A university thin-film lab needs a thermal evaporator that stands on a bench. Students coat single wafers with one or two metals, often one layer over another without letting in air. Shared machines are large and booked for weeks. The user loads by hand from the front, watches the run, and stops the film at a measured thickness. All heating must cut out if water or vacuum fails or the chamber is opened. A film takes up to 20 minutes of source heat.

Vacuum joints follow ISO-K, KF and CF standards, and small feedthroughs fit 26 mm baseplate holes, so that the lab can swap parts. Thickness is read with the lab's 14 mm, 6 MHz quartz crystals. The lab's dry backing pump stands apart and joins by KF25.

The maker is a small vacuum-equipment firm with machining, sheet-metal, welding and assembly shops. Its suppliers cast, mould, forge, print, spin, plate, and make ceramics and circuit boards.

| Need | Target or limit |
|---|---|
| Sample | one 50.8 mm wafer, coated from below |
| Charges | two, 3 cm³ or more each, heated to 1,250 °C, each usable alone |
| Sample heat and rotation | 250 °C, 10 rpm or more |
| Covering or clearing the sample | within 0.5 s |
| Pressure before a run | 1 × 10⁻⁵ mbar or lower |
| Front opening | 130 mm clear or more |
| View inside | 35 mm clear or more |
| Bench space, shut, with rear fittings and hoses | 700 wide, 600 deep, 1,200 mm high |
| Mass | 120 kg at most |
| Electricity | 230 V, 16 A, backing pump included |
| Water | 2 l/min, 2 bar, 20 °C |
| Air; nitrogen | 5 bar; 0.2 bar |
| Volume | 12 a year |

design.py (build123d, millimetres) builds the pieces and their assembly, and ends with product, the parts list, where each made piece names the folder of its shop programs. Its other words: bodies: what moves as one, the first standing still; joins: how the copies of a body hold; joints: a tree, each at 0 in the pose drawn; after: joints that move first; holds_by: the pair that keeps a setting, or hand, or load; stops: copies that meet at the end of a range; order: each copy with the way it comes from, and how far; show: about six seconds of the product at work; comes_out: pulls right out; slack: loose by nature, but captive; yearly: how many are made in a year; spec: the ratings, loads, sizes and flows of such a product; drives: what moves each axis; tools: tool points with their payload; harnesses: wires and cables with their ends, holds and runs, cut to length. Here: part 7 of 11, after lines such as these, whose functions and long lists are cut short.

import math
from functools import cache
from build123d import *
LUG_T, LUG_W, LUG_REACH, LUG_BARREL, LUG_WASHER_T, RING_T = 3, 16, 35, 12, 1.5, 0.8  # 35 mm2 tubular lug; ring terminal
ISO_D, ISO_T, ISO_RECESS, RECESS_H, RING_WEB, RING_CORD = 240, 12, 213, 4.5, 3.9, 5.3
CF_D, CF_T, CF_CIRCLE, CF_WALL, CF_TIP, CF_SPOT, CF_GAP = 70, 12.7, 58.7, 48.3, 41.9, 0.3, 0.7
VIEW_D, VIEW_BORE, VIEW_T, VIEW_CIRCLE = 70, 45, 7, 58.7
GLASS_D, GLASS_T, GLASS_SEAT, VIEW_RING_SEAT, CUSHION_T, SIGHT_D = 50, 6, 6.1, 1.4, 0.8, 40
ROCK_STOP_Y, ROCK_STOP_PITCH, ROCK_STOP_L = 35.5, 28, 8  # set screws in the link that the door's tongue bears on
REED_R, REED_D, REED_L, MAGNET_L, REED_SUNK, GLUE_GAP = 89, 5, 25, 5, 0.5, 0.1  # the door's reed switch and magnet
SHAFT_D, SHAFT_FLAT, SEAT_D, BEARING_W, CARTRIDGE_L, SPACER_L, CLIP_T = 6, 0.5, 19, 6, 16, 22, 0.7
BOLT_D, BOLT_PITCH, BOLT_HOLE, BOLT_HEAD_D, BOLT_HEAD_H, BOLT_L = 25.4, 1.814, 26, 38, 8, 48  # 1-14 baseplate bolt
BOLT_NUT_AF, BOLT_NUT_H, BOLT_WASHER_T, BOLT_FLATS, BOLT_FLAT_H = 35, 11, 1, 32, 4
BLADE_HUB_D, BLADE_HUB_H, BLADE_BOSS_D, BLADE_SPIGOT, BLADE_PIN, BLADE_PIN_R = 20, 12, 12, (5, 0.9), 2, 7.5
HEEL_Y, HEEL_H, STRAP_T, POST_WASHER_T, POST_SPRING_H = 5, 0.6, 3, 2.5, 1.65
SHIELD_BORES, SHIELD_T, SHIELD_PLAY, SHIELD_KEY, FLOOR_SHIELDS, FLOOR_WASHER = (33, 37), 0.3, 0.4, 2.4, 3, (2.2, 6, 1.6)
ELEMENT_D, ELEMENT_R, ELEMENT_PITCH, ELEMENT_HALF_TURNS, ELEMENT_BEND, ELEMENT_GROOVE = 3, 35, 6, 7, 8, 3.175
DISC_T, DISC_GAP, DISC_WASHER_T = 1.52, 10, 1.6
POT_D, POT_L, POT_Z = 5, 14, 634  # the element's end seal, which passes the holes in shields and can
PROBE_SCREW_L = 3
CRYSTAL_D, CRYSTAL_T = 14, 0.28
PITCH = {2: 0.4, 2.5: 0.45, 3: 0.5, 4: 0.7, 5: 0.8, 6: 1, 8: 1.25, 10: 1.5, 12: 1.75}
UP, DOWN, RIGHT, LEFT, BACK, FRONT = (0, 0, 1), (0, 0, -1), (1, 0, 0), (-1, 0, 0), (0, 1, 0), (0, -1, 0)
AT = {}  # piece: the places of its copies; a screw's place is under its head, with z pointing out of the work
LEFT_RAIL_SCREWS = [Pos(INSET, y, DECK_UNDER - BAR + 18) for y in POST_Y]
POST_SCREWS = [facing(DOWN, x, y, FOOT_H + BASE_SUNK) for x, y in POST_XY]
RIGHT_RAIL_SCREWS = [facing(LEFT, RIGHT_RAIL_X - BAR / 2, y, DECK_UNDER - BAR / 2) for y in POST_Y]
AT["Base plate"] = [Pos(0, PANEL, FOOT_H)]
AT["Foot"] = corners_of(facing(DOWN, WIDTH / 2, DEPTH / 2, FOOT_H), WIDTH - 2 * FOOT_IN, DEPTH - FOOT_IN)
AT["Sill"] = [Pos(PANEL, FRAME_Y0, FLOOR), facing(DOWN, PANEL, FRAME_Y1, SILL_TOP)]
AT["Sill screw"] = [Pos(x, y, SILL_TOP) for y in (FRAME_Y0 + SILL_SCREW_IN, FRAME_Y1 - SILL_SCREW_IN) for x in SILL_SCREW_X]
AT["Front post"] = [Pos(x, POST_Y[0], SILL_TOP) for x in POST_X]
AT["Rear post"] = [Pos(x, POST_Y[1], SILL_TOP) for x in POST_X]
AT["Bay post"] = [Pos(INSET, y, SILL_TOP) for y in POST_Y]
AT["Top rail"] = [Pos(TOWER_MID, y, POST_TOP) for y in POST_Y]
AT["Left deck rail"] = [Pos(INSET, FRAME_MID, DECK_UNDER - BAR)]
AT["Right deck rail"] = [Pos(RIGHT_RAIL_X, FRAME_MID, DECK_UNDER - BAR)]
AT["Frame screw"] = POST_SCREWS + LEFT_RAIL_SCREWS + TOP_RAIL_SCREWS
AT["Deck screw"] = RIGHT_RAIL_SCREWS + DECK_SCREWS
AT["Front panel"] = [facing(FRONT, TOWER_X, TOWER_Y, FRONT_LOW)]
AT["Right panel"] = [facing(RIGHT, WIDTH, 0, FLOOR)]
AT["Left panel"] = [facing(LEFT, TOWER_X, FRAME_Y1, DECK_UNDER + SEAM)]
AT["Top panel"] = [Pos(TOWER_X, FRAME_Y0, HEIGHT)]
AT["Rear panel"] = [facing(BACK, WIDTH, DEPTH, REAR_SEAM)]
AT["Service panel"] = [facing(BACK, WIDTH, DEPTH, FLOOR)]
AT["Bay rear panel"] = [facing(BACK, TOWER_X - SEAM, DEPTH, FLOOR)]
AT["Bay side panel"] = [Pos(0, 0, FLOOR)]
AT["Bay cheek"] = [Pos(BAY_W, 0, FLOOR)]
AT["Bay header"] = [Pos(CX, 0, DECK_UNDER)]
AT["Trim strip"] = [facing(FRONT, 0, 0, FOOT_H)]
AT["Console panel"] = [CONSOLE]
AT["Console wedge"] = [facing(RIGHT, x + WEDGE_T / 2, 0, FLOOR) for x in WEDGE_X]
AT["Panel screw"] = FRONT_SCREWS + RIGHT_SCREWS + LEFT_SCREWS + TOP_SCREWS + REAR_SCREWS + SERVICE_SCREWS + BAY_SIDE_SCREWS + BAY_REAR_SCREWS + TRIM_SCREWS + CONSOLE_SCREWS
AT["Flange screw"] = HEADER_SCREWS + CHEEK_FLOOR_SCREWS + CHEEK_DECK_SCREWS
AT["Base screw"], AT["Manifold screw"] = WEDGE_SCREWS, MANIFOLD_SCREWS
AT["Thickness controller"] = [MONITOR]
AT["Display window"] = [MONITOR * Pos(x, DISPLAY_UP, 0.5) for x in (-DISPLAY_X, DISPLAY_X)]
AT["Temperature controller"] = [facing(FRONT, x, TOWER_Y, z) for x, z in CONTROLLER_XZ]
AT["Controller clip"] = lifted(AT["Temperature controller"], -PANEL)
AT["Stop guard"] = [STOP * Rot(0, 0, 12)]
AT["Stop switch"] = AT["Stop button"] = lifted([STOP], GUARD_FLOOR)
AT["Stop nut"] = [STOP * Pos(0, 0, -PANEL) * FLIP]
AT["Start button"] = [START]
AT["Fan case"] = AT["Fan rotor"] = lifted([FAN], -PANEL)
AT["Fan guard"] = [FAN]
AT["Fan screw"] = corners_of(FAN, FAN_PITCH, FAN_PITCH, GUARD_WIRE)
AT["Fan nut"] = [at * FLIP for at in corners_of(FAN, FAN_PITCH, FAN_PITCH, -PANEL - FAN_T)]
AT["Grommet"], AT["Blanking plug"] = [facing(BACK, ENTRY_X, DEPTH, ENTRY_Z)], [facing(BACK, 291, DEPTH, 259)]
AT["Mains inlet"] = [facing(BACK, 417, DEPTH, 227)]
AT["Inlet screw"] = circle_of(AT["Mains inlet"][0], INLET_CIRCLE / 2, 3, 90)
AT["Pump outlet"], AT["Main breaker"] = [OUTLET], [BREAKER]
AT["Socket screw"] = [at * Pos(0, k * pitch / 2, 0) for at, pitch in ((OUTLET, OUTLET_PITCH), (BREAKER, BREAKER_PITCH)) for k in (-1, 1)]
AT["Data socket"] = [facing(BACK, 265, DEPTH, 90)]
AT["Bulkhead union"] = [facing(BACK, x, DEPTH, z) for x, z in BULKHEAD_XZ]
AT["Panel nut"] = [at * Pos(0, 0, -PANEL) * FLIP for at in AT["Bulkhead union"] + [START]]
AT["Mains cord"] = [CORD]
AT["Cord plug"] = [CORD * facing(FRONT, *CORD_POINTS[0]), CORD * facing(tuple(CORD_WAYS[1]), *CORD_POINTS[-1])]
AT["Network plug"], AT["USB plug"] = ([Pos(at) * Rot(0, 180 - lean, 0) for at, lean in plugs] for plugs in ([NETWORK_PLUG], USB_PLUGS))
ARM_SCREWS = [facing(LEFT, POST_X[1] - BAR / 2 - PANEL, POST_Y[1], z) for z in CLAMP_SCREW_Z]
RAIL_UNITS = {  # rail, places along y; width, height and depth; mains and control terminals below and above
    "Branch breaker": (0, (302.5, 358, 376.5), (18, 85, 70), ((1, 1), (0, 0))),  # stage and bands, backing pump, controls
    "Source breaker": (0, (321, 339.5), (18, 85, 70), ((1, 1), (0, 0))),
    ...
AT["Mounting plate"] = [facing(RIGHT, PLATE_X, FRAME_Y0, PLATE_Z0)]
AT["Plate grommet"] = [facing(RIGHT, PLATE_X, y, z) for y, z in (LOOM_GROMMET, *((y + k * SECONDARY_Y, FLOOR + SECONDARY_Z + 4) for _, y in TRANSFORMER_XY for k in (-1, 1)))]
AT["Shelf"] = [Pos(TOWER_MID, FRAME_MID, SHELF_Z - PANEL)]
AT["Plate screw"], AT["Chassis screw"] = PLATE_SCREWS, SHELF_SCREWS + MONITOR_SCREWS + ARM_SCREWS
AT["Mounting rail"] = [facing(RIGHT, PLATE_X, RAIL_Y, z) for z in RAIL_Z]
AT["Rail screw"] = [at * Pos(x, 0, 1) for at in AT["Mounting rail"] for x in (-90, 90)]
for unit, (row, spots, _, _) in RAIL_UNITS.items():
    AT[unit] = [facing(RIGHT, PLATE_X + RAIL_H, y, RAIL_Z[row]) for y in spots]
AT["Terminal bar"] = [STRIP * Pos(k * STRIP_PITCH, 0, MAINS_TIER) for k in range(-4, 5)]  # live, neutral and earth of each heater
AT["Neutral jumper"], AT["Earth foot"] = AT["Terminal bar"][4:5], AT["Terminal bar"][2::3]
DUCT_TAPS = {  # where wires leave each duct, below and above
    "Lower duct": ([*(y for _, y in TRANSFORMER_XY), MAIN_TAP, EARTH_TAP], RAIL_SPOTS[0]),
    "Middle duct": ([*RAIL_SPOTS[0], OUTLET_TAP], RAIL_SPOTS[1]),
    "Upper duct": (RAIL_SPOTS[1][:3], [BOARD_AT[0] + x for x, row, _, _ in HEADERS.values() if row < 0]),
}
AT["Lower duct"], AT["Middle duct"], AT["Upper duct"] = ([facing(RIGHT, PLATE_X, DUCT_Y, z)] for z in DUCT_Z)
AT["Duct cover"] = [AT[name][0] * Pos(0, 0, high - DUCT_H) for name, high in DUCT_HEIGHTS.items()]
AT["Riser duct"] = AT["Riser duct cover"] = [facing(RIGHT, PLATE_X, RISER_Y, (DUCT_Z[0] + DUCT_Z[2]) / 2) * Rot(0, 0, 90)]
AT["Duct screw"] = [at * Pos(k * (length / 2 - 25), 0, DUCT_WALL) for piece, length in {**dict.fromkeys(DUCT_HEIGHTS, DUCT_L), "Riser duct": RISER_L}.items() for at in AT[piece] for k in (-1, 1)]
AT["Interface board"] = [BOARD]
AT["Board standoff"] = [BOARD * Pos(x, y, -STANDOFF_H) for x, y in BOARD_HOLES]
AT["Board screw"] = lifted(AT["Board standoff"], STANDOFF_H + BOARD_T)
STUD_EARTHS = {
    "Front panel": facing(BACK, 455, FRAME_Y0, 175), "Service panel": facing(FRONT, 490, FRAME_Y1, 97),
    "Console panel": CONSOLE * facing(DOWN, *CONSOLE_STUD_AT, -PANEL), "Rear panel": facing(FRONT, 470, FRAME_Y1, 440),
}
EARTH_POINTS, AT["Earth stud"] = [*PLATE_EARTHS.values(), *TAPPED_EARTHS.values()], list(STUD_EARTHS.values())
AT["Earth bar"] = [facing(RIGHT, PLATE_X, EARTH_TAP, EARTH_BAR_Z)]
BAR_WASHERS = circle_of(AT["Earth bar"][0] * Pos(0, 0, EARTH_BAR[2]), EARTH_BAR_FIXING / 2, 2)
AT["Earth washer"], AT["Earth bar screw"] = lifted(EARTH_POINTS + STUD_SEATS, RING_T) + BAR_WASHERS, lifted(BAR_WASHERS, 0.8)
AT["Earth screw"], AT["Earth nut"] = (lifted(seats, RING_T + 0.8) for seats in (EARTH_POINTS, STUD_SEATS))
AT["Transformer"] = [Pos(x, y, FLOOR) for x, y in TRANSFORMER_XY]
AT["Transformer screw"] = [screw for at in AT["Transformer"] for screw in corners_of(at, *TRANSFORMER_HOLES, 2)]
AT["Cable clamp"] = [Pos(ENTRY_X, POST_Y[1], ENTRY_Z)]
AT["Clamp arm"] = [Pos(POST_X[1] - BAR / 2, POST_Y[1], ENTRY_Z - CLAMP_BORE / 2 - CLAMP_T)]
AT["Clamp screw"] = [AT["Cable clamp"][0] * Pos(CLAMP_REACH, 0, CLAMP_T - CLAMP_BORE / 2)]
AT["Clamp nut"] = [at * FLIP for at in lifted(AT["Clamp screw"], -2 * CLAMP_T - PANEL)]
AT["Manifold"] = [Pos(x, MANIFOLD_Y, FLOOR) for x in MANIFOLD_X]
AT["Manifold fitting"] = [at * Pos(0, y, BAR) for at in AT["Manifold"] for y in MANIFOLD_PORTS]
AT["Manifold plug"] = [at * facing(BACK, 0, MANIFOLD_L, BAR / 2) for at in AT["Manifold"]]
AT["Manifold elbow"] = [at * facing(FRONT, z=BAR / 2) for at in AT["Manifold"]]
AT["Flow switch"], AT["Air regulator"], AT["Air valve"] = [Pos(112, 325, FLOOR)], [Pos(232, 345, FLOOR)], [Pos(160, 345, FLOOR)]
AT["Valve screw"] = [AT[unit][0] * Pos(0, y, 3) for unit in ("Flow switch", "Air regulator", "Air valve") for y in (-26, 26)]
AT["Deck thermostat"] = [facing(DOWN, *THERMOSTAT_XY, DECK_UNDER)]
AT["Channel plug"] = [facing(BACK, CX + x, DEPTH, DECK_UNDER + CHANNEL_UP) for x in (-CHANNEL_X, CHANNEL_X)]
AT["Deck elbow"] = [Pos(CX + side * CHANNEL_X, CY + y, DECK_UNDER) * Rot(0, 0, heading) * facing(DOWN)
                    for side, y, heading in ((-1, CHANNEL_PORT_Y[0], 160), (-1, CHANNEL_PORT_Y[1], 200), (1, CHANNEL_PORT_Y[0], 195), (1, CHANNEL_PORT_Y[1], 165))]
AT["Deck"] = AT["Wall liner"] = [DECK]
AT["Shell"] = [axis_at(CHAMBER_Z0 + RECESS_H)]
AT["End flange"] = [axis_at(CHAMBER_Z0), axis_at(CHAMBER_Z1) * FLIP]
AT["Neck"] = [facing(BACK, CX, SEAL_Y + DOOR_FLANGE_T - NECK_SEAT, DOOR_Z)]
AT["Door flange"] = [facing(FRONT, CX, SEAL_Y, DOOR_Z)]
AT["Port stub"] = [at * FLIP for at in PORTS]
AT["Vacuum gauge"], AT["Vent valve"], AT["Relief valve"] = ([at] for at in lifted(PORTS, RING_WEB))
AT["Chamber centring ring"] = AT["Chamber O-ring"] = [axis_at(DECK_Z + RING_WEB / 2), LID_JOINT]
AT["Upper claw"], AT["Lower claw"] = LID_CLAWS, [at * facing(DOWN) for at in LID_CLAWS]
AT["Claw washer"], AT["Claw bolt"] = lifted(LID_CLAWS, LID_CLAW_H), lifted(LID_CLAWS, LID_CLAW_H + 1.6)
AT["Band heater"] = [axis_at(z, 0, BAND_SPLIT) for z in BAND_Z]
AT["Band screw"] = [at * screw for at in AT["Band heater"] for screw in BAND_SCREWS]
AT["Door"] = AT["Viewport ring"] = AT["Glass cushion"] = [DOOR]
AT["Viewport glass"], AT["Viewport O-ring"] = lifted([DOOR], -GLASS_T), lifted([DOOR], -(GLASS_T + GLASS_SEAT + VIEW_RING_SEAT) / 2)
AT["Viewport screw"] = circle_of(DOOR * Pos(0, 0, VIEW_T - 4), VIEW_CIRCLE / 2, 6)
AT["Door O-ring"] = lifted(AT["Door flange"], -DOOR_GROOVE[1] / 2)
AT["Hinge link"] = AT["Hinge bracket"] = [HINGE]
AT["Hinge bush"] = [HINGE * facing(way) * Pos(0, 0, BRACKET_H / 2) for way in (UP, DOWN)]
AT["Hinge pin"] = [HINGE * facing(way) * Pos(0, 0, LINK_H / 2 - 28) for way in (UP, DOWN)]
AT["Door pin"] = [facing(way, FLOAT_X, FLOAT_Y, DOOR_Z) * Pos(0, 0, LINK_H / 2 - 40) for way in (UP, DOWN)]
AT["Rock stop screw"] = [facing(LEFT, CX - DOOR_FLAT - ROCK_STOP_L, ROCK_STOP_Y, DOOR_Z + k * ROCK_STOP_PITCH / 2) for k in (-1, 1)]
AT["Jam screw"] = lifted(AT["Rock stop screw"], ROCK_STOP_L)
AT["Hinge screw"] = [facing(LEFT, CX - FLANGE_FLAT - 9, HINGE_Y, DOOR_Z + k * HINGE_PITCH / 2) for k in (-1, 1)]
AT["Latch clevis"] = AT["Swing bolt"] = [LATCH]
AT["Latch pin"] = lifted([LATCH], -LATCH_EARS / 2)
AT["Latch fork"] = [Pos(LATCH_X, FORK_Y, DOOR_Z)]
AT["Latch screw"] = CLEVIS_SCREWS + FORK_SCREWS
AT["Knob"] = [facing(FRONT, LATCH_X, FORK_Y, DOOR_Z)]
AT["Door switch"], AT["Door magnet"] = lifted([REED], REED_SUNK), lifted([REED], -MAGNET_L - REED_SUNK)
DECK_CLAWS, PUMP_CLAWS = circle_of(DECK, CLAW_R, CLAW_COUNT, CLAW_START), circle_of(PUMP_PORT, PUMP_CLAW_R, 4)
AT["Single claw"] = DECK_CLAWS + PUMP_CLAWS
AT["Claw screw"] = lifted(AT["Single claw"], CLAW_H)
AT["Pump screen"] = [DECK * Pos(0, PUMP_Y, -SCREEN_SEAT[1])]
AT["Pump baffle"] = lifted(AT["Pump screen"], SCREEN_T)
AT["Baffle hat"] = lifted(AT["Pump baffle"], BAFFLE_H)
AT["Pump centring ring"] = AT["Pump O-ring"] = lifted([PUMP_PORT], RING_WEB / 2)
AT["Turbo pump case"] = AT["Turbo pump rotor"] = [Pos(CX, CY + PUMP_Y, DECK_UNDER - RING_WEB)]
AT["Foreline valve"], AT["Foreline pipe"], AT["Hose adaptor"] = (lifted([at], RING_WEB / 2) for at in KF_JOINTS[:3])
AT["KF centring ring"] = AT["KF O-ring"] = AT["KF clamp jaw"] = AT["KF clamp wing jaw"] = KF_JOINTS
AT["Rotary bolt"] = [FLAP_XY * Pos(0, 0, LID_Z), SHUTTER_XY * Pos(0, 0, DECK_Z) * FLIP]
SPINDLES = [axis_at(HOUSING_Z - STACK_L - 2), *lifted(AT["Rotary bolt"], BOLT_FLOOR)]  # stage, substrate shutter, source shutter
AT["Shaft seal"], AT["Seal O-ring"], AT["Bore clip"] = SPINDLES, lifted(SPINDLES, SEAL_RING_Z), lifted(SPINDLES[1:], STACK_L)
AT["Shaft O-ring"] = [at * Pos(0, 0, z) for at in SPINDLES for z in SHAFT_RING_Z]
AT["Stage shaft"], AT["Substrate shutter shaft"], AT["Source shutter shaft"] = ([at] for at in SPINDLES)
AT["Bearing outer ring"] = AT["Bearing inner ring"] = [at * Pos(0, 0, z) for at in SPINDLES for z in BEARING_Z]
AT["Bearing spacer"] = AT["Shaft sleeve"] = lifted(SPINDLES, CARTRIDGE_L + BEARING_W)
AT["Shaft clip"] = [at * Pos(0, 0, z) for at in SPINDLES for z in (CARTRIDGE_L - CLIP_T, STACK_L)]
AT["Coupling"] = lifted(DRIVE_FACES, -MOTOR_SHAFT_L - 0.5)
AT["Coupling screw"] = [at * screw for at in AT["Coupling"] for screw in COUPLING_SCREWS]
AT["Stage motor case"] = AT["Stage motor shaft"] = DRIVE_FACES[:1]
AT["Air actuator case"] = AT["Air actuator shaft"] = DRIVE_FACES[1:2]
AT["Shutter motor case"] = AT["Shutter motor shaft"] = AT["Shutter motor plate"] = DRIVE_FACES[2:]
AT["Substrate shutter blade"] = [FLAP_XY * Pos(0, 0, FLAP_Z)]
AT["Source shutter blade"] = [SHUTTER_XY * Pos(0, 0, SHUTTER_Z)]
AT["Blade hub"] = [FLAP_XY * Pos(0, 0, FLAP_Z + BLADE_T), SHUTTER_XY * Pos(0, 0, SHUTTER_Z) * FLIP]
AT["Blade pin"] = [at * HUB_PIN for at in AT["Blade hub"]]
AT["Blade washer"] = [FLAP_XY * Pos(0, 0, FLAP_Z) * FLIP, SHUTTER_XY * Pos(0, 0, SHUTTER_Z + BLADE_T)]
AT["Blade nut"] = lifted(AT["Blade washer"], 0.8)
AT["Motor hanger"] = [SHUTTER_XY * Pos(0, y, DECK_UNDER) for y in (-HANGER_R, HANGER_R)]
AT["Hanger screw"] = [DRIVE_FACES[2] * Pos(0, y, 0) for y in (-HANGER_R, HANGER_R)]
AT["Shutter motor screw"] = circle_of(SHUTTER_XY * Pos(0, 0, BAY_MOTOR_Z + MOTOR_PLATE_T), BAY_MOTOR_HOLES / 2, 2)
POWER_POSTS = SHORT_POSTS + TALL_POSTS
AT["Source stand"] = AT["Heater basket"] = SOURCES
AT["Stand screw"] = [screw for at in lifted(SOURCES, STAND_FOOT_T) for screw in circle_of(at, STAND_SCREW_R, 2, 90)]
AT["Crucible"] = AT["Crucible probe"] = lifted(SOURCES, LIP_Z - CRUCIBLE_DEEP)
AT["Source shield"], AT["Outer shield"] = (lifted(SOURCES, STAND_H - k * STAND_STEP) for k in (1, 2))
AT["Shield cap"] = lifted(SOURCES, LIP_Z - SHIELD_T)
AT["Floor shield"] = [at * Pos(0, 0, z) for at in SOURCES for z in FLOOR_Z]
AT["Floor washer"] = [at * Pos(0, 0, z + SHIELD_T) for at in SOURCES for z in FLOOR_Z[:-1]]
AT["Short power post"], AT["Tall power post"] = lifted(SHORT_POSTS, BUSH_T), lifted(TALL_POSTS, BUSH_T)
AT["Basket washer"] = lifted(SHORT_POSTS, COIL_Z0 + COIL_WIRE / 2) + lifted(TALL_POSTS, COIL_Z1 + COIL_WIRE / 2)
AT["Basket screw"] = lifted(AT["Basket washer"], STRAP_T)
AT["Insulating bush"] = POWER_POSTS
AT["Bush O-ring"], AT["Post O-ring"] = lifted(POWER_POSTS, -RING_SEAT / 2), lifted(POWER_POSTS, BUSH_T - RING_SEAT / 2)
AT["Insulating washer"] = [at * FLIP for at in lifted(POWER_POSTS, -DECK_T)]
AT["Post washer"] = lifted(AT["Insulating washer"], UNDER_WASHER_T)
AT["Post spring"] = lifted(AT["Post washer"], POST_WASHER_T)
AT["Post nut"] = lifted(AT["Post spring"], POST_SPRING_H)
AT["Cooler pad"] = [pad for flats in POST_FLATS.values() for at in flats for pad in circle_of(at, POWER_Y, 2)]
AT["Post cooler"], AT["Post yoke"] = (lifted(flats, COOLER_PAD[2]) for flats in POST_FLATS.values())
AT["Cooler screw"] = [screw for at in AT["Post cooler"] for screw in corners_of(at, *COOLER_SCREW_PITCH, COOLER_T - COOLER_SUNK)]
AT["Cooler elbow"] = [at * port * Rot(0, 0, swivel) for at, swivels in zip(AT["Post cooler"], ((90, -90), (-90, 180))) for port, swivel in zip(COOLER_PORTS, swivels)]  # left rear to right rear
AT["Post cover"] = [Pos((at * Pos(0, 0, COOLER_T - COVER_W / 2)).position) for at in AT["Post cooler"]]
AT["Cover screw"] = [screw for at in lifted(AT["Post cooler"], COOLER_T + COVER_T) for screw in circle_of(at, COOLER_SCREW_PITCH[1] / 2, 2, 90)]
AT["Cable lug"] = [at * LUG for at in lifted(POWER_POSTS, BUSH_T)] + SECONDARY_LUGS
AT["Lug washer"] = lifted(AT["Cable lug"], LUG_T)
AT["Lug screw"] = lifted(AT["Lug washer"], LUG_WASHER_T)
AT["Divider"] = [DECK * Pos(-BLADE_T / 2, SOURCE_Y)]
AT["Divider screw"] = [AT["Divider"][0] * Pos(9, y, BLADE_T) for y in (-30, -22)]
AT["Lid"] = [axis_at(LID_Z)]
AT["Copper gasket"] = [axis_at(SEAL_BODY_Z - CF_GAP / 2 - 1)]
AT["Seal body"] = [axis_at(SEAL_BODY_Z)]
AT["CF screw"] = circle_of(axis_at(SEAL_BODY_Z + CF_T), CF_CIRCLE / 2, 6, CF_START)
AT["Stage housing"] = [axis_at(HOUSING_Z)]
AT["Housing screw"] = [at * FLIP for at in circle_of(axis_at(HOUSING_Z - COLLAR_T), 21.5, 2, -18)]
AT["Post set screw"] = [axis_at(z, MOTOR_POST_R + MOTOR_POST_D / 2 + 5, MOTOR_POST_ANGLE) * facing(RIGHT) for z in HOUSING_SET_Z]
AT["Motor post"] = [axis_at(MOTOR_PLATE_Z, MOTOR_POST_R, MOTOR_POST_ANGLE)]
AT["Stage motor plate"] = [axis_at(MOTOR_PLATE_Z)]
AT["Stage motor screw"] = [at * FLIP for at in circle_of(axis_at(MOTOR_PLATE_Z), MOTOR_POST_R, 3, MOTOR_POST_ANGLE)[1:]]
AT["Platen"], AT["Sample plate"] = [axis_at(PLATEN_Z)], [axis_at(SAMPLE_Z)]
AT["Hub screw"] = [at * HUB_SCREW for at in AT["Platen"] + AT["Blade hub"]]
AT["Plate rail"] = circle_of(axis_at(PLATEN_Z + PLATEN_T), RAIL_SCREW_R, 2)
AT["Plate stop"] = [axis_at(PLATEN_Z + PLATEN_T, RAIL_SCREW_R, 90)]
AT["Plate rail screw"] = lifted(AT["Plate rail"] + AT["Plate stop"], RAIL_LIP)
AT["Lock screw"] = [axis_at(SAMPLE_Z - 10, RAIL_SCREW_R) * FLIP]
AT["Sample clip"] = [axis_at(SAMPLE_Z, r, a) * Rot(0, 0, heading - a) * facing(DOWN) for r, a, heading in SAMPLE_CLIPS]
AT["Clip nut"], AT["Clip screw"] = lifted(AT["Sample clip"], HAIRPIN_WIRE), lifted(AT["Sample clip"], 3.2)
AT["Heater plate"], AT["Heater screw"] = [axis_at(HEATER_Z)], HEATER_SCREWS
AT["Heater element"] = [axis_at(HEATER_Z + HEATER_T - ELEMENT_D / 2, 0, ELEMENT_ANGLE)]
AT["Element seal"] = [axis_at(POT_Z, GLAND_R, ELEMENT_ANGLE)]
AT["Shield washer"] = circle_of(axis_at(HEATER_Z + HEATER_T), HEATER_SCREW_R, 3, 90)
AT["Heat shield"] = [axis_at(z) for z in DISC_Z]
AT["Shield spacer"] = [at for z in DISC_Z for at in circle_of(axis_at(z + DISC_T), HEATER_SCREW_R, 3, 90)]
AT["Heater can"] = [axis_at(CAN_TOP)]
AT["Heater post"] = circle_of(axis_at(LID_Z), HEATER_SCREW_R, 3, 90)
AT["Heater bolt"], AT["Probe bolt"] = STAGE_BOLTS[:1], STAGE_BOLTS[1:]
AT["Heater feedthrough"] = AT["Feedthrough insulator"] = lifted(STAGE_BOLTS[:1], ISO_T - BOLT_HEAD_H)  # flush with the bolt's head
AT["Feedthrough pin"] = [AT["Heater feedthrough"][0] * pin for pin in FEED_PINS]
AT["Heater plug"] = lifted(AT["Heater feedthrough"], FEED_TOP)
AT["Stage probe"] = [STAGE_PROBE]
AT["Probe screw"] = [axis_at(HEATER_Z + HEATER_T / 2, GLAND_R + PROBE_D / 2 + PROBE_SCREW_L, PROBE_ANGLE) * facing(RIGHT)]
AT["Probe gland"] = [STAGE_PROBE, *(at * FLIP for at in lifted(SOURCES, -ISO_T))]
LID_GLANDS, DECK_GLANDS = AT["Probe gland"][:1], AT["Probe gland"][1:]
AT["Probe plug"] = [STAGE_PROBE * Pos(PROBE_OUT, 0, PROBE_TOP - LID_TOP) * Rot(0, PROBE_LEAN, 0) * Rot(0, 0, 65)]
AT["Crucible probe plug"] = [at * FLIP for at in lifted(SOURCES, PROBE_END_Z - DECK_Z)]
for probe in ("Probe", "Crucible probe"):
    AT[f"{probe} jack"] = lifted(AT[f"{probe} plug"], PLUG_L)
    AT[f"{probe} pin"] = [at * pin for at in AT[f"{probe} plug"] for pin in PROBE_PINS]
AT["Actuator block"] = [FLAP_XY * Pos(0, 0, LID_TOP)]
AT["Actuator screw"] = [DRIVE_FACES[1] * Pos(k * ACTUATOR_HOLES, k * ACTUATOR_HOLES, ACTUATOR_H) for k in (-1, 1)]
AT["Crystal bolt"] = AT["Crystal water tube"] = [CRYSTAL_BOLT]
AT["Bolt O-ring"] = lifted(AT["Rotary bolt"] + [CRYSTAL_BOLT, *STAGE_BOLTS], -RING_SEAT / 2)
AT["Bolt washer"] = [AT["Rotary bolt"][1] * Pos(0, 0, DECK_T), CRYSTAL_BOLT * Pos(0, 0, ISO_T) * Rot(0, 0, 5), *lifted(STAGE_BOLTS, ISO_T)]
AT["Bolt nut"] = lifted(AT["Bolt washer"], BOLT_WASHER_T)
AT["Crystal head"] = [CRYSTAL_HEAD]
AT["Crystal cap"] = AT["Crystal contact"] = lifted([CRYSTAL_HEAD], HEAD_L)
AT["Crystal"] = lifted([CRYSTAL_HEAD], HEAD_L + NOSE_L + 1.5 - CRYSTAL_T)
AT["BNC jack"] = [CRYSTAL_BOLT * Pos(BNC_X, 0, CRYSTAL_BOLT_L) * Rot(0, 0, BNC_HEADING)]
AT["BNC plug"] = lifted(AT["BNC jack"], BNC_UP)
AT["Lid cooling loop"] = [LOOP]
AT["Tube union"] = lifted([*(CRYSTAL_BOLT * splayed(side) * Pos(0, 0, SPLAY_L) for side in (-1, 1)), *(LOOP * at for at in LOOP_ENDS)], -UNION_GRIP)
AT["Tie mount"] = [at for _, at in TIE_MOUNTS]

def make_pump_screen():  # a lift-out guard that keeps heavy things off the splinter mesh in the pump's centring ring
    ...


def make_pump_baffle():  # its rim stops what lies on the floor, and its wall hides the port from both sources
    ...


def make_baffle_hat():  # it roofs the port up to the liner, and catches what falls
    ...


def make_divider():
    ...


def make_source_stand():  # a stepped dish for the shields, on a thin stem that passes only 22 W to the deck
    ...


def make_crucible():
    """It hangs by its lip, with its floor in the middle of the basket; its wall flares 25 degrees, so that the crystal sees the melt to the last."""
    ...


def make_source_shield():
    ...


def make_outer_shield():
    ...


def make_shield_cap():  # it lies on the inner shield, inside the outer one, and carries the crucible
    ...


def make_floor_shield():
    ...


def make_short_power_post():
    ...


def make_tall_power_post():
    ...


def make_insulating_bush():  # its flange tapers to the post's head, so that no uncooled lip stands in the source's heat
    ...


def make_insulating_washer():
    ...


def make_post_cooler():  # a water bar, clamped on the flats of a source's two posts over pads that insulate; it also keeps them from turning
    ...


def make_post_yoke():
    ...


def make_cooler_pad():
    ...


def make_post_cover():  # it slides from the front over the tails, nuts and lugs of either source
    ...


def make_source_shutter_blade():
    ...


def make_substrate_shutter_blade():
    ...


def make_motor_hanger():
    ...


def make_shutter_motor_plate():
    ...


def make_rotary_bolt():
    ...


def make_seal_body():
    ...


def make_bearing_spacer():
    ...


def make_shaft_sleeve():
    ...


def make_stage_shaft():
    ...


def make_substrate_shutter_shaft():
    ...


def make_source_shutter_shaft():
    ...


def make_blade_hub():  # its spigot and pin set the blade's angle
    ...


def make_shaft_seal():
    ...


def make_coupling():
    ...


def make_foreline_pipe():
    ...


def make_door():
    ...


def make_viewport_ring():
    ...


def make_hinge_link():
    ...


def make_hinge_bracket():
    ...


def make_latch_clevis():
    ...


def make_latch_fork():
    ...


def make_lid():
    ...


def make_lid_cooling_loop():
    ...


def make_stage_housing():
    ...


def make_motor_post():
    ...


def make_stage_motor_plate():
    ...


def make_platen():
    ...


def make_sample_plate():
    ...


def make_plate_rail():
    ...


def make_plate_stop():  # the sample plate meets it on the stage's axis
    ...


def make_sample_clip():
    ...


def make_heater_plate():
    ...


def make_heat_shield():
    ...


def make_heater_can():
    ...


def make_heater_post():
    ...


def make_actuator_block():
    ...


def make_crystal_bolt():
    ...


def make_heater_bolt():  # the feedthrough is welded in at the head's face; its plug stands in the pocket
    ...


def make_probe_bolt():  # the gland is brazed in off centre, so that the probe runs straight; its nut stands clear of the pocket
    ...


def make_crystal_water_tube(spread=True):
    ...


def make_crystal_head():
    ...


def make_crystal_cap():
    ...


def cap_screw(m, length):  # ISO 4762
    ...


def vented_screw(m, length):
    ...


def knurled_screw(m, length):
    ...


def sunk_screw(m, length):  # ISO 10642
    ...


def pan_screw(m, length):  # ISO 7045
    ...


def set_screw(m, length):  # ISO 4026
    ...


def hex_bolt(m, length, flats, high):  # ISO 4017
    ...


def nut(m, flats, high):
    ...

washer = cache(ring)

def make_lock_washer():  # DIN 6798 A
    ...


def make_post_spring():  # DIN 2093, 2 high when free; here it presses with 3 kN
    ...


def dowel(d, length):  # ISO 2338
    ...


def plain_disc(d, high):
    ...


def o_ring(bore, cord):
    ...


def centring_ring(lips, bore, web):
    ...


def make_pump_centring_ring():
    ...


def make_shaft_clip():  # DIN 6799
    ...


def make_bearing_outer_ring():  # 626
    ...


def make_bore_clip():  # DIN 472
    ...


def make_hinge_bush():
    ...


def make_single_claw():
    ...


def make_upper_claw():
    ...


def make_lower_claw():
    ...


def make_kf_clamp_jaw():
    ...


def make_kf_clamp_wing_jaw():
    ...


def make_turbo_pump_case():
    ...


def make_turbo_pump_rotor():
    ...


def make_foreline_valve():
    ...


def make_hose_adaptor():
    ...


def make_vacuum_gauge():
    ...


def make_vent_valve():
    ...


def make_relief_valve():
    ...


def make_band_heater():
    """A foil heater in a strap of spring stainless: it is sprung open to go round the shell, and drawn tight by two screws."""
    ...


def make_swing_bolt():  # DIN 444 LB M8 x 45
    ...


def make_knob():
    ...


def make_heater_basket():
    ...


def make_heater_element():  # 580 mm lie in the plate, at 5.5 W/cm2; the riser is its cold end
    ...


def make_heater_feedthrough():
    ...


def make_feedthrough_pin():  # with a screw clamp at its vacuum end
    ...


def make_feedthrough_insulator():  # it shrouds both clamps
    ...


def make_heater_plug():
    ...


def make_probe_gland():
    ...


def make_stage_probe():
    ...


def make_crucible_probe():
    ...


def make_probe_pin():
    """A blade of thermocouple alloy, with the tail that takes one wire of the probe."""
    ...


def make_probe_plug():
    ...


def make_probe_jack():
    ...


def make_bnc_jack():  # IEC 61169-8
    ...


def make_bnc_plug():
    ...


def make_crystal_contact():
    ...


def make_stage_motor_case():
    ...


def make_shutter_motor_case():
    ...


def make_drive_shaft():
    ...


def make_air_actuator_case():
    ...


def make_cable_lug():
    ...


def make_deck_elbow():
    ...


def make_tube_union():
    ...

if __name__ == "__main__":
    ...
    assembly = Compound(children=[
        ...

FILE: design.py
        *[at * o_ring(215, RING_CORD) for at in AT["Chamber O-ring"]],  # Chamber O-ring
        *[at * make_single_claw() for at in AT["Single claw"]],  # Single claw
        *[at * cap_screw(8, 30) for at in AT["Claw screw"]],  # Claw screw
        *[at * make_upper_claw() for at in AT["Upper claw"]],  # Upper claw
        *[at * make_lower_claw() for at in AT["Lower claw"]],  # Lower claw
        *[at * washer(8.4, 16, 1.6) for at in AT["Claw washer"]],  # Claw washer
        *[at * hex_bolt(8, 45, 13, 5.3) for at in AT["Claw bolt"]],  # Claw bolt
        *[at * make_band_heater() for at in AT["Band heater"]],  # Band heater
        *[at * cap_screw(4, 10) for at in AT["Band screw"]],  # Band screw
        *[at * make_vacuum_gauge() for at in AT["Vacuum gauge"]],  # Vacuum gauge
        *[at * make_vent_valve() for at in AT["Vent valve"]],  # Vent valve
        *[at * make_relief_valve() for at in AT["Relief valve"]],  # Relief valve
        *[at * make_door() for at in AT["Door"]],  # Door
        *[at * o_ring(158.3, 3.53) for at in AT["Door O-ring"]],  # Door O-ring
        *[at * make_viewport_ring() for at in AT["Viewport ring"]],  # Viewport ring
        *[at * plain_disc(GLASS_D, GLASS_T) for at in AT["Viewport glass"]],  # Viewport glass
        *[at * washer(VIEW_BORE, GLASS_D, CUSHION_T) for at in AT["Glass cushion"]],  # Glass cushion
        *[at * o_ring(43, 2) for at in AT["Viewport O-ring"]],  # Viewport O-ring
        *[at * cap_screw(4, 10) for at in AT["Viewport screw"]],  # Viewport screw
        *[at * make_hinge_link() for at in AT["Hinge link"]],  # Hinge link
        *[at * make_hinge_bracket() for at in AT["Hinge bracket"]],  # Hinge bracket
        *[at * make_hinge_bush() for at in AT["Hinge bush"]],  # Hinge bush
        *[at * dowel(6, 28) for at in AT["Hinge pin"]],  # Hinge pin
        *[at * dowel(4, 40) for at in AT["Door pin"]],  # Door pin

        *[at * set_screw(5, ROCK_STOP_L) for at in AT["Rock stop screw"]],  # Rock stop screw
        *[at * set_screw(5, ROCK_STOP_L) for at in AT["Jam screw"]],  # Jam screw
        *[at * cap_screw(5, 16) for at in AT["Hinge screw"]],  # Hinge screw
        *[at * make_latch_clevis() for at in AT["Latch clevis"]],  # Latch clevis
        *[at * make_latch_fork() for at in AT["Latch fork"]],  # Latch fork
        *[at * dowel(8, 20) for at in AT["Latch pin"]],  # Latch pin
        *[at * cap_screw(6, 16) for at in AT["Latch screw"]],  # Latch screw
        *[at * make_swing_bolt() for at in AT["Swing bolt"]],  # Swing bolt
        *[at * make_knob() for at in AT["Knob"]],  # Knob
        *[at * plain_disc(REED_D, REED_L) for at in AT["Door switch"]],  # Door switch
        *[at * plain_disc(REED_D, MAGNET_L) for at in AT["Door magnet"]],  # Door magnet
        *[at * make_pump_screen() for at in AT["Pump screen"]],  # Pump screen
        *[at * make_pump_baffle() for at in AT["Pump baffle"]],  # Pump baffle
        *[at * make_baffle_hat() for at in AT["Baffle hat"]],  # Baffle hat
        *[at * make_pump_centring_ring() for at in AT["Pump centring ring"]],  # Pump centring ring
        *[at * o_ring(72, RING_CORD) for at in AT["Pump O-ring"]],  # Pump O-ring
        *[at * make_turbo_pump_case() for at in AT["Turbo pump case"]],  # Turbo pump case
        *[at * make_turbo_pump_rotor() for at in AT["Turbo pump rotor"]],  # Turbo pump rotor
        *[at * make_foreline_valve() for at in AT["Foreline valve"]],  # Foreline valve
        *[at * make_foreline_pipe() for at in AT["Foreline pipe"]],  # Foreline pipe
        *[at * make_hose_adaptor() for at in AT["Hose adaptor"]],  # Hose adaptor
        *[at * centring_ring(26, 24, 28) for at in AT["KF centring ring"]],  # KF centring ring
        *[at * o_ring(28, 5) for at in AT["KF O-ring"]],  # KF O-ring
        *[at * make_kf_clamp_jaw() for at in AT["KF clamp jaw"]],  # KF clamp jaw
        *[at * make_kf_clamp_wing_jaw() for at in AT["KF clamp wing jaw"]],  # KF clamp wing jaw
        *[at * make_source_stand() for at in AT["Source stand"]],  # Source stand
        *[at * vented_screw(3, 10) for at in AT["Stand screw"]],  # Stand screw
        *[at * make_crucible() for at in AT["Crucible"]],  # Crucible
        *[at * make_heater_basket() for at in AT["Heater basket"]],  # Heater basket
        *[at * make_source_shield() for at in AT["Source shield"]],  # Source shield
        *[at * make_outer_shield() for at in AT["Outer shield"]],  # Outer shield
        *[at * make_shield_cap() for at in AT["Shield cap"]],  # Shield cap
        *[at * make_floor_shield() for at in AT["Floor shield"]],  # Floor shield
        *[at * washer(*FLOOR_WASHER) for at in AT["Floor washer"]],  # Floor washer
        *[at * make_short_power_post() for at in AT["Short power post"]],  # Short power post
        *[at * make_tall_power_post() for at in AT["Tall power post"]],  # Tall power post
        *[at * washer(6.4, 17, STRAP_T) for at in AT["Basket washer"]],  # Basket washer
        *[at * vented_screw(6, 12) for at in AT["Basket screw"]],  # Basket screw
        *[at * make_insulating_bush() for at in AT["Insulating bush"]],  # Insulating bush
        *[at * make_insulating_washer() for at in AT["Insulating washer"]],  # Insulating washer
        *[at * o_ring(16, 2) for at in AT["Bush O-ring"]],  # Bush O-ring
        *[at * o_ring(12, 2) for at in AT["Post O-ring"]],  # Post O-ring
        *[at * washer(13, 24, POST_WASHER_T) for at in AT["Post washer"]],  # Post washer
        *[at * make_post_spring() for at in AT["Post spring"]],  # Post spring
        *[at * nut(12, 18, 10.8) for at in AT["Post nut"]],  # Post nut
        *[at * make_post_yoke() for at in AT["Post yoke"]],  # Post yoke
        *[at * make_post_cooler() for at in AT["Post cooler"]],  # Post cooler
        *[at * make_cooler_pad() for at in AT["Cooler pad"]],  # Cooler pad
        *[at * cap_screw(3, 30) for at in AT["Cooler screw"]],  # Cooler screw
        *[at * make_deck_elbow() for at in AT["Cooler elbow"]],  # Cooler elbow
        *[at * make_post_cover() for at in AT["Post cover"]],  # Post cover
        *[at * pan_screw(3, 8) for at in AT["Cover screw"]],  # Cover screw
        *[at * washer(6.4, 14, LUG_WASHER_T) for at in AT["Lug washer"]],  # Lug washer
        *[at * cap_screw(6, 12) for at in AT["Lug screw"]],  # Lug screw
        *[at * make_cable_lug() for at in AT["Cable lug"]],  # Cable lug
        *[at * make_divider() for at in AT["Divider"]],  # Divider
        *[at * vented_screw(3, 6) for at in AT["Divider screw"]],  # Divider screw
        *[at * make_crucible_probe() for at in AT["Crucible probe"]],  # Crucible probe
        *[at * make_probe_plug() for at in AT["Crucible probe plug"]],  # Crucible probe plug
        *[at * make_probe_pin() for at in AT["Crucible probe pin"]],  # Crucible probe pin
        *[at * make_probe_jack() for at in AT["Crucible probe jack"]],  # Crucible probe jack
        *[at * make_probe_gland() for at in AT["Probe gland"]],  # Probe gland
        *[at * make_probe_plug() for at in AT["Probe plug"]],  # Probe plug
        *[at * make_probe_pin() for at in AT["Probe pin"]],  # Probe pin
        *[at * make_probe_jack() for at in AT["Probe jack"]],  # Probe jack
        *[at * make_rotary_bolt() for at in AT["Rotary bolt"]],  # Rotary bolt
        *[at * o_ring(30, 2) for at in AT["Bolt O-ring"]],  # Bolt O-ring
        *[at * washer(BOLT_HOLE, 40, BOLT_WASHER_T) for at in AT["Bolt washer"]],  # Bolt washer
        *[at * nut(BOLT_D, BOLT_NUT_AF, BOLT_NUT_H) for at in AT["Bolt nut"]],  # Bolt nut
        *[at * make_shaft_seal() for at in AT["Shaft seal"]],  # Shaft seal
        *[at * o_ring(15.6, 1.78) for at in AT["Seal O-ring"]],  # Seal O-ring
        *[at * o_ring(6, 1.5) for at in AT["Shaft O-ring"]],  # Shaft O-ring
        *[at * make_bore_clip() for at in AT["Bore clip"]],  # Bore clip
        *[at * make_bearing_outer_ring() for at in AT["Bearing outer ring"]],  # Bearing outer ring
        *[at * washer(SHAFT_D, 10.2, BEARING_W) for at in AT["Bearing inner ring"]],  # Bearing inner ring
        *[at * make_bearing_spacer() for at in AT["Bearing spacer"]],  # Bearing spacer
        *[at * make_shaft_sleeve() for at in AT["Shaft sleeve"]],  # Shaft sleeve
        *[at * make_shaft_clip() for at in AT["Shaft clip"]],  # Shaft clip
        *[at * make_stage_shaft() for at in AT["Stage shaft"]],  # Stage shaft
        *[at * make_substrate_shutter_shaft() for at in AT["Substrate shutter shaft"]],  # Substrate shutter shaft
        *[at * make_source_shutter_shaft() for at in AT["Source shutter shaft"]],  # Source shutter shaft
        *[at * make_coupling() for at in AT["Coupling"]],  # Coupling
        *[at * set_screw(3, 4) for at in AT["Coupling screw"]],  # Coupling screw
        *[at * make_substrate_shutter_blade() for at in AT["Substrate shutter blade"]],  # Substrate shutter blade
        *[at * make_source_shutter_blade() for at in AT["Source shutter blade"]],  # Source shutter blade
        *[at * make_blade_hub() for at in AT["Blade hub"]],  # Blade hub
        *[at * dowel(BLADE_PIN, 6) for at in AT["Blade pin"]],  # Blade pin
        *[at * make_lock_washer() for at in AT["Blade washer"]],  # Blade washer
        *[at * nut(4, 7, 3.2) for at in AT["Blade nut"]],  # Blade nut
        *[at * make_stage_motor_case() for at in AT["Stage motor case"]],  # Stage motor case
        *[at * make_drive_shaft() for at in AT["Stage motor shaft"]],  # Stage motor shaft
        *[at * make_shutter_motor_case() for at in AT["Shutter motor case"]],  # Shutter motor case
        *[at * make_drive_shaft() for at in AT["Shutter motor shaft"]],  # Shutter motor shaft
        *[at * make_air_actuator_case() for at in AT["Air actuator case"]],  # Air actuator case
        *[at * make_drive_shaft() for at in AT["Air actuator shaft"]],  # Air actuator shaft
        *[at * make_actuator_block() for at in AT["Actuator block"]],  # Actuator block
        *[at * cap_screw(3, 35) for at in AT["Actuator screw"]],  # Actuator screw
        *[at * make_motor_hanger() for at in AT["Motor hanger"]],  # Motor hanger
        *[at * cap_screw(4, 12) for at in AT["Hanger screw"]],  # Hanger screw
        *[at * make_shutter_motor_plate() for at in AT["Shutter motor plate"]],  # Shutter motor plate
        *[at * cap_screw(3, 10) for at in AT["Shutter motor screw"]],  # Shutter motor screw
        *[at * make_lid() for at in AT["Lid"]],  # Lid
        *[at * make_lid_cooling_loop() for at in AT["Lid cooling loop"]],  # Lid cooling loop
        *[at * make_tube_union() for at in AT["Tube union"]],  # Tube union
        *[at * washer(37, CF_WALL - 0.15, 2) for at in AT["Copper gasket"]],  # Copper gasket
        *[at * make_seal_body() for at in AT["Seal body"]],  # Seal body
        *[at * knurled_screw(6, 20) for at in AT["CF screw"]],  # CF screw
        *[at * make_stage_housing() for at in AT["Stage housing"]],  # Stage housing
        *[at * knurled_screw(4, 12) for at in AT["Housing screw"]],  # Housing screw
        *[at * make_motor_post() for at in AT["Motor post"]],  # Motor post
        *[at * set_screw(4, 5) for at in AT["Post set screw"]],  # Post set screw
        *[at * make_stage_motor_plate() for at in AT["Stage motor plate"]],  # Stage motor plate
        *[at * cap_screw(4, 10) for at in AT["Stage motor screw"]],  # Stage motor screw
        *[at * make_platen() for at in AT["Platen"]],  # Platen
        *[at * set_screw(3, 4) for at in AT["Hub screw"]],  # Hub screw
        *[at * make_sample_plate() for at in AT["Sample plate"]],  # Sample plate
        *[at * make_plate_rail() for at in AT["Plate rail"]],  # Plate rail
        *[at * make_plate_stop() for at in AT["Plate stop"]],  # Plate stop
        *[at * cap_screw(2.5, 5) for at in AT["Plate rail screw"]],  # Plate rail screw
        *[at * cap_screw(2.5, 10) for at in AT["Lock screw"]],  # Lock screw
        *[at * make_sample_clip() for at in AT["Sample clip"]],  # Sample clip
        *[at * nut(2, 4, 1.6) for at in AT["Clip nut"]],  # Clip nut
        *[at * pan_screw(2, 6) for at in AT["Clip screw"]],  # Clip screw
        *[at * make_heater_plate() for at in AT["Heater plate"]],  # Heater plate
        *[at * make_heater_element() for at in AT["Heater element"]],  # Heater element
        *[at * washer(ELEMENT_D, POT_D, POT_L) for at in AT["Element seal"]],  # Element seal
        *[at * make_heat_shield() for at in AT["Heat shield"]],  # Heat shield
        *[at * washer(4.3, 8, DISC_GAP) for at in AT["Shield spacer"]],  # Shield spacer
        *[at * washer(4.3, 8, DISC_WASHER_T) for at in AT["Shield washer"]],  # Shield washer
        *[at * make_heater_can() for at in AT["Heater can"]],  # Heater can
        *[at * make_heater_post() for at in AT["Heater post"]],  # Heater post
        *[at * sunk_screw(4, 50) for at in AT["Heater screw"]],  # Heater screw
        *[at * make_heater_feedthrough() for at in AT["Heater feedthrough"]],  # Heater feedthrough
        *[at * make_feedthrough_insulator() for at in AT["Feedthrough insulator"]],  # Feedthrough insulator
        *[at * make_feedthrough_pin() for at in AT["Feedthrough pin"]],  # Feedthrough pin
        *[at * make_heater_plug() for at in AT["Heater plug"]],  # Heater plug
        *[at * make_heater_bolt() for at in AT["Heater bolt"]],  # Heater bolt
        *[at * make_probe_bolt() for at in AT["Probe bolt"]],  # Probe bolt
        *[at * make_stage_probe() for at in AT["Stage probe"]],  # Stage probe
        *[at * set_screw(3, PROBE_SCREW_L) for at in AT["Probe screw"]],  # Probe screw
        *[at * make_crystal_bolt() for at in AT["Crystal bolt"]],  # Crystal bolt
        *[at * make_crystal_water_tube() for at in AT["Crystal water tube"]],  # Crystal water tube
        *[at * make_crystal_head() for at in AT["Crystal head"]],  # Crystal head
        *[at * make_crystal_cap() for at in AT["Crystal cap"]],  # Crystal cap
        *[at * make_crystal_contact() for at in AT["Crystal contact"]],  # Crystal contact
        *[at * plain_disc(CRYSTAL_D, CRYSTAL_T) for at in AT["Crystal"]],  # Crystal
        *[at * make_bnc_jack() for at in AT["BNC jack"]],  # BNC jack
        *[at * make_bnc_plug() for at in AT["BNC plug"]],  # BNC plug
    ])

# ---------------------------------------------------------------- product

BAR_ALLOY, SHEET_ALLOY, STEEL, VACUUM_STEEL = "aluminium 6061-T6", "aluminium 5052-H32", "stainless steel 304", "stainless steel 304L"
SHAFT_STEEL = "stainless steel 17-4PH"  # bar as sold, H1150
BEIGE, BLACK, ANODISED, BLACKENED, STAINLESS, NICKEL, CERAMIC = "#c4bda9 paint", "black plastic", "black anodised", "blackened steel", "stainless steel", "chrome", "white ceramic"
RAIL_TERMINALS = "9 rail terminals 4 mm2, 500 V 32 A, with neutral jumper and three earth feet"
TURBO_PUMP = "turbo pump 70 l/s, ISO-K 63, with water jacket, motor and drive unit 24 V 110 W"
HEATER_FEEDTHROUGH = "weld-in two-pole ceramic vacuum feedthrough 500 V 5 A, with screw terminals"


def made(folder, material, finish=None, **more):
    return {"folder": folder, "material": material, "finish": finish or ("aluminium" if "aluminium" in material else STAINLESS), **more}


def bought(name, **more):
    return {"bought": name, **more}

def fastener(name, **more):
    return bought(name, finish=STAINLESS, material=STEEL, **more)


def seal(name):
    return bought(name, finish="black rubber", material="rubber FKM")


def male(d, z0, z1, pitch=None):
    return {"male": True, "d": d, "pitch": pitch or PITCH[d], "from": [0, 0, z0], "to": [0, 0, z1]}


def female(d, z0, z1, pitch=None):
    return {**male(d, z0, z1, pitch), "male": False}


def point(place, x=0, y=0, z=0):
    return [round(v, 3) + 0.0 for v in (place * Pos(x, y, z)).position]


def way_of(place, way=UP):
    return [round(v, 5) + 0.0 for v in (place * Pos(way)).position - place.position]


def tapped(d, place, start, end):
    return {"male": False, "d": d, "pitch": PITCH[d], "from": point(place, z=-start), "to": point(place, z=-end)}


def copies(piece, only=None):
    """The names of a piece's copies: all, those of some numbers, or those at some places."""
    return [f"{piece}-{k}" for k, at in enumerate(AT[piece], 1) if only is None or any(one is at or (isinstance(one, int) and one == k) for one in only)]


def pairs(first, second, how):
    """A join for each copy of the first piece, shared out evenly among the copies of the second."""
    these, those = copies(first), copies(second)
    return [[name, those[k * len(those) // len(these)], how] for k, name in enumerate(these)]


def put(piece, travel, only=None, way=UP):
    """Steps that bring copies in, each from that way of its own."""
    sides = {}
    for name in copies(piece, only):
        sides.setdefault(tuple(way_of(AT[piece][int(name.rpartition("-")[2]) - 1], way)), []).append(name)
    return [{"put": names, "from": list(side), "travel": travel} for side, names in sides.items()]


def put_singly(piece, travel, only=None, way=UP):
    return [step for name in copies(piece, only) for step in put(piece, travel, [int(name.rpartition("-")[2])], way)]


def group(name, steps, way, travel):
    return [{"group": name, "steps": steps}, {"put": [f"@{name}"], "from": list(way), "travel": travel}]


def probe_plug_steps(probe):
    plugs = [{"put": [f"{probe} plug-{k}", *copies(f"{probe} pin", [2 * k - 1, 2 * k])], "from": way_of(at), "travel": 15} for k, at in enumerate(AT[f"{probe} plug"], 1)]
    return [*plugs, *put(f"{probe} jack", 15)]


def kf_joint(k, piece):
    return [*put("KF centring ring", 10, [k]), *put("KF O-ring", 10, [k]), *put(piece, 15), *put("KF clamp jaw", 35, [k], LEFT), *put("KF clamp wing jaw", 35, [k], RIGHT)]


def spindle(k, shaft, travel):
    """Seal, then the shaft with its bearings, from the air side."""
    steps = [*put(shaft, 10), *put("Shaft clip", 12, [2 * k - 1], LEFT)]
    for n in (2 * k - 1, 2 * k):
        steps += [{"put": [f"Bearing outer ring-{n}", f"Bearing inner ring-{n}"], "from": way_of(SPINDLES[k - 1]), "travel": 170}]
        steps += put("Shaft sleeve", 170, [k]) + put("Bearing spacer", 170, [k]) if n % 2 else put("Shaft clip", 12, [n], LEFT)
    out = way_of(SPINDLES[k - 1])
    return [*group(f"seal {k}", [*put("Shaft seal", 10, [k]), *put("Seal O-ring", 10, [k], DOWN), *put("Shaft O-ring", 15, [2 * k - 1], DOWN), *put("Shaft O-ring", 15, [2 * k])], out, 60), *group(shaft.lower(), steps, out, travel), *put("Bore clip", 150, [k - 1])]


def turning(k):
    """What turns with each feedthrough's shaft."""
    return [f"Coupling-{k}", f"Shaft sleeve-{k}", *(name for piece in ("Bearing inner ring", "Shaft clip", "Coupling screw") for name in copies(piece, [2 * k - 1, 2 * k]))]


def blade_steps(k, blade):
    out = way_of(AT["Blade hub"][k - 1], DOWN)
    hub = group(f"blade hub {k}", [*put("Blade hub", 10, [k]), *put("Blade pin", 10, [k])], out, 15)
    return [*hub, *put("Hub screw", 6, [k + 1]), {"put": [f"{blade}-1"], "from": out, "travel": 12}, *put("Blade washer", 10, [k]), *put("Blade nut", 10, [k])]


def cover(piece, screws, way=UP):
    return [*put(piece, 60, way=way), *put("Panel screw", 12, screws)]


def earth_stud(panel):
    return copies("Earth stud", [STUD_EARTHS[panel]])[0]


def earth_stud_steps(panel):
    """The strap's ring goes on the stud before washer and nut, on the bench."""
    k = list(STUD_EARTHS).index(panel) + 1
    return [*put(panel, 10), *put("Earth stud", 10, [k]), *put("Earth washer", 12, [len(EARTH_POINTS) + k]), *put("Earth nut", 12, [k])]


def earth_screw_steps(seat, *path):
    k = next(k for k, at in enumerate(EARTH_POINTS, 1) if at is seat)
    return [{"put": [f"{piece}-{k}"], "path": [way_of(seat, (0, 0, 12)), *path]} for piece in ("Earth washer", "Earth screw")]


def cooler_steps(k):
    two = [2 * k - 1, 2 * k]
    cooler = [*put("Post cooler", 10, [k]), *put("Cooler pad", 10, two, DOWN), *put("Cooler elbow", 10, two)]
    yoke = [*put("Post yoke", 10, [k]), *put("Cooler pad", 10, [n + 4 for n in two], DOWN)]
    return [*group(f"post cooler {k}", cooler, DOWN, 60), *group(f"post yoke {k}", yoke, DOWN, 60), *put("Cooler screw", 35, range(4 * k - 3, 4 * k + 1))]


def floor_stack(k):
    """A source's stand, and the shields and washers on it, from below."""
    shields, washers = (copies(piece)[count * (k - 1):count * k] for piece, count in (("Floor shield", FLOOR_SHIELDS), ("Floor washer", FLOOR_SHIELDS - 1)))
    return [f"Source stand-{k}", *(name for pair in zip(shields, washers) for name in pair), shields[-1]]


def post_lug_steps(piece):
    return [{"put": [f"{piece}-{k}"], "path": [way_of(at, (0, 0, 26)), [0, 0, -30], [0, -240, 0]]} for k, at in enumerate(AT[piece][:len(POWER_POSTS)], 1)]


FRAME_STEPS = [
    {"put": ["Base plate-1"]}, *put("Sill", 30, [1]), *put("Sill", 30, [2], DOWN), *put("Sill screw", 25), *put("Front post", 30), *put("Rear post", 30), *put("Bay post", 30),
    *put("Frame screw", 40, POST_SCREWS), *put("Console wedge", 30, way=BACK),
    *(step for k in (1, 2) for step in group(f"manifold {k}", [*put("Manifold", 10, [k]), *put("Manifold plug", 15, [k]), *put("Manifold elbow", 15, [k]), *put("Manifold fitting", 15, range(3 * k - 2, 3 * k + 1))], UP, 30)),
    *put("Manifold screw", 25), *put("Base screw", 25), *put("Foot", 20),
    *put("Flow switch", 30), *put("Air regulator", 30), *put("Air valve", 30), *put("Valve screw", 15),
    *put("Transformer", 150), *put("Transformer screw", 20),
    *put("Left deck rail", 30), *put("Frame screw", 40, LEFT_RAIL_SCREWS), *put("Right deck rail", 30, way=LEFT), *put("Deck screw", 40, RIGHT_RAIL_SCREWS),
    *put("Tie mount", 10, [1, 2, 3, 4, 9]), *put("Clamp arm", 20, way=LEFT), *put("Chassis screw", 12, ARM_SCREWS), *put("Cable clamp", 10), *put("Clamp screw", 15), *put("Clamp nut", 10),
]
ELECTRICS_STEPS = [
    *put("Mounting plate", 10), *put("Plate grommet", 12), *(step for name in DUCT_TAPS for step in put(name, 10)), *put("Riser duct", 10), *put("Duct screw", 70), *put("Tie mount", 10, [7, 8]),
    *put("Mounting rail", 20), *put("Rail screw", 15), *(step for unit in RAIL_UNITS if unit != "Terminal strip" for step in put(unit, 20)),
    {"put": [name for piece in ("Terminal strip", "Terminal bar", "Neutral jumper", "Earth foot") for name in copies(piece)], "from": RIGHT, "travel": 20},
    *put("Board standoff", 10), *put("Interface board", 10), *put("Board screw", 10),
    *put("Earth bar", 10), *put("Earth washer", 10, BAR_WASHERS), *put("Earth bar screw", 15),
]
DECK_STEPS = [
    *put("Deck", 10), *put("Probe gland", 22, DECK_GLANDS), *put("Channel plug", 12), *put("Deck elbow", 10),
    *put("Pump centring ring", 10), *put("Pump O-ring", 10), {"put": ["Turbo pump case-1", "Turbo pump rotor-1"], "from": DOWN, "travel": 20},
    *({"put": [f"Single claw-{k}"], "path": [[0, 0, -3], way_of(at, (25, 0, 0)), [0, 0, -160]]} for k, at in enumerate(PUMP_CLAWS, 7)),
    *({"put": [f"Claw screw-{k}"], "path": [[0, 0, -33], way_of(at, (25, 0, 0)), [0, 0, -130]]} for k, at in enumerate(PUMP_CLAWS, 7)),
    *put("Deck thermostat", 10), *put("Bush O-ring", 10), *put("Insulating bush", 25), *put("Post O-ring", 10), *put("Short power post", 70), *put("Tall power post", 70),
    *put("Insulating washer", 50), *put("Post washer", 50), *put("Post spring", 50), *put("Post nut", 50),
    *cooler_steps(1), *cooler_steps(2),
    *put("Bolt O-ring", 10, [2], DOWN), *put("Rotary bolt", 55, [2], DOWN), *put("Bolt washer", 40, [1]), *put("Bolt nut", 40, [1]),
    *put("Divider", 80), *put("Divider screw", 80), *put("Source stand", 20), *put("Stand screw", 50),
    *put("Crucible probe", 85, way=DOWN), *probe_plug_steps("Crucible probe"),
    *({"put": list(layer), "from": UP, "travel": 20} for layer in zip(floor_stack(1)[1:], floor_stack(2)[1:])),
    *put("Source shield", 40), *put("Heater basket", 60), *put("Basket washer", 10), *put("Basket screw", 15), *put("Outer shield", 45), *put("Shield cap", 10), *put("Crucible", 25),
    *spindle(3, "Source shutter shaft", 140), *blade_steps(2, "Source shutter blade"),
    *put("Coupling", 15, [3]), *put("Motor hanger", 10, way=DOWN),
    *group("shutter motor", [*put("Shutter motor plate", 10), {"put": ["Shutter motor case-1", "Shutter motor shaft-1"], "from": DOWN, "travel": 25}, *put("Shutter motor screw", 15)], DOWN, 25),
    *put("Hanger screw", 15), *put("Coupling screw", 6, [5, 6]),
    *kf_joint(1, "Foreline valve"), *kf_joint(2, "Foreline pipe"), *put("Pump screen", 10), *group("baffle", [*put("Pump baffle", 10), *put("Baffle hat", 10)], UP, 90),
]
WELDMENT_STEPS = [
    *put("Shell", 10), *put("Neck", 70, way=DOWN), *put("Port stub", 15, way=DOWN), *put("Door flange", 20), *put("End flange", 15, way=DOWN),
    *({"put": [name], "in_place": "opened"} for name in copies("Band heater")), *put("Band screw", 15),
]
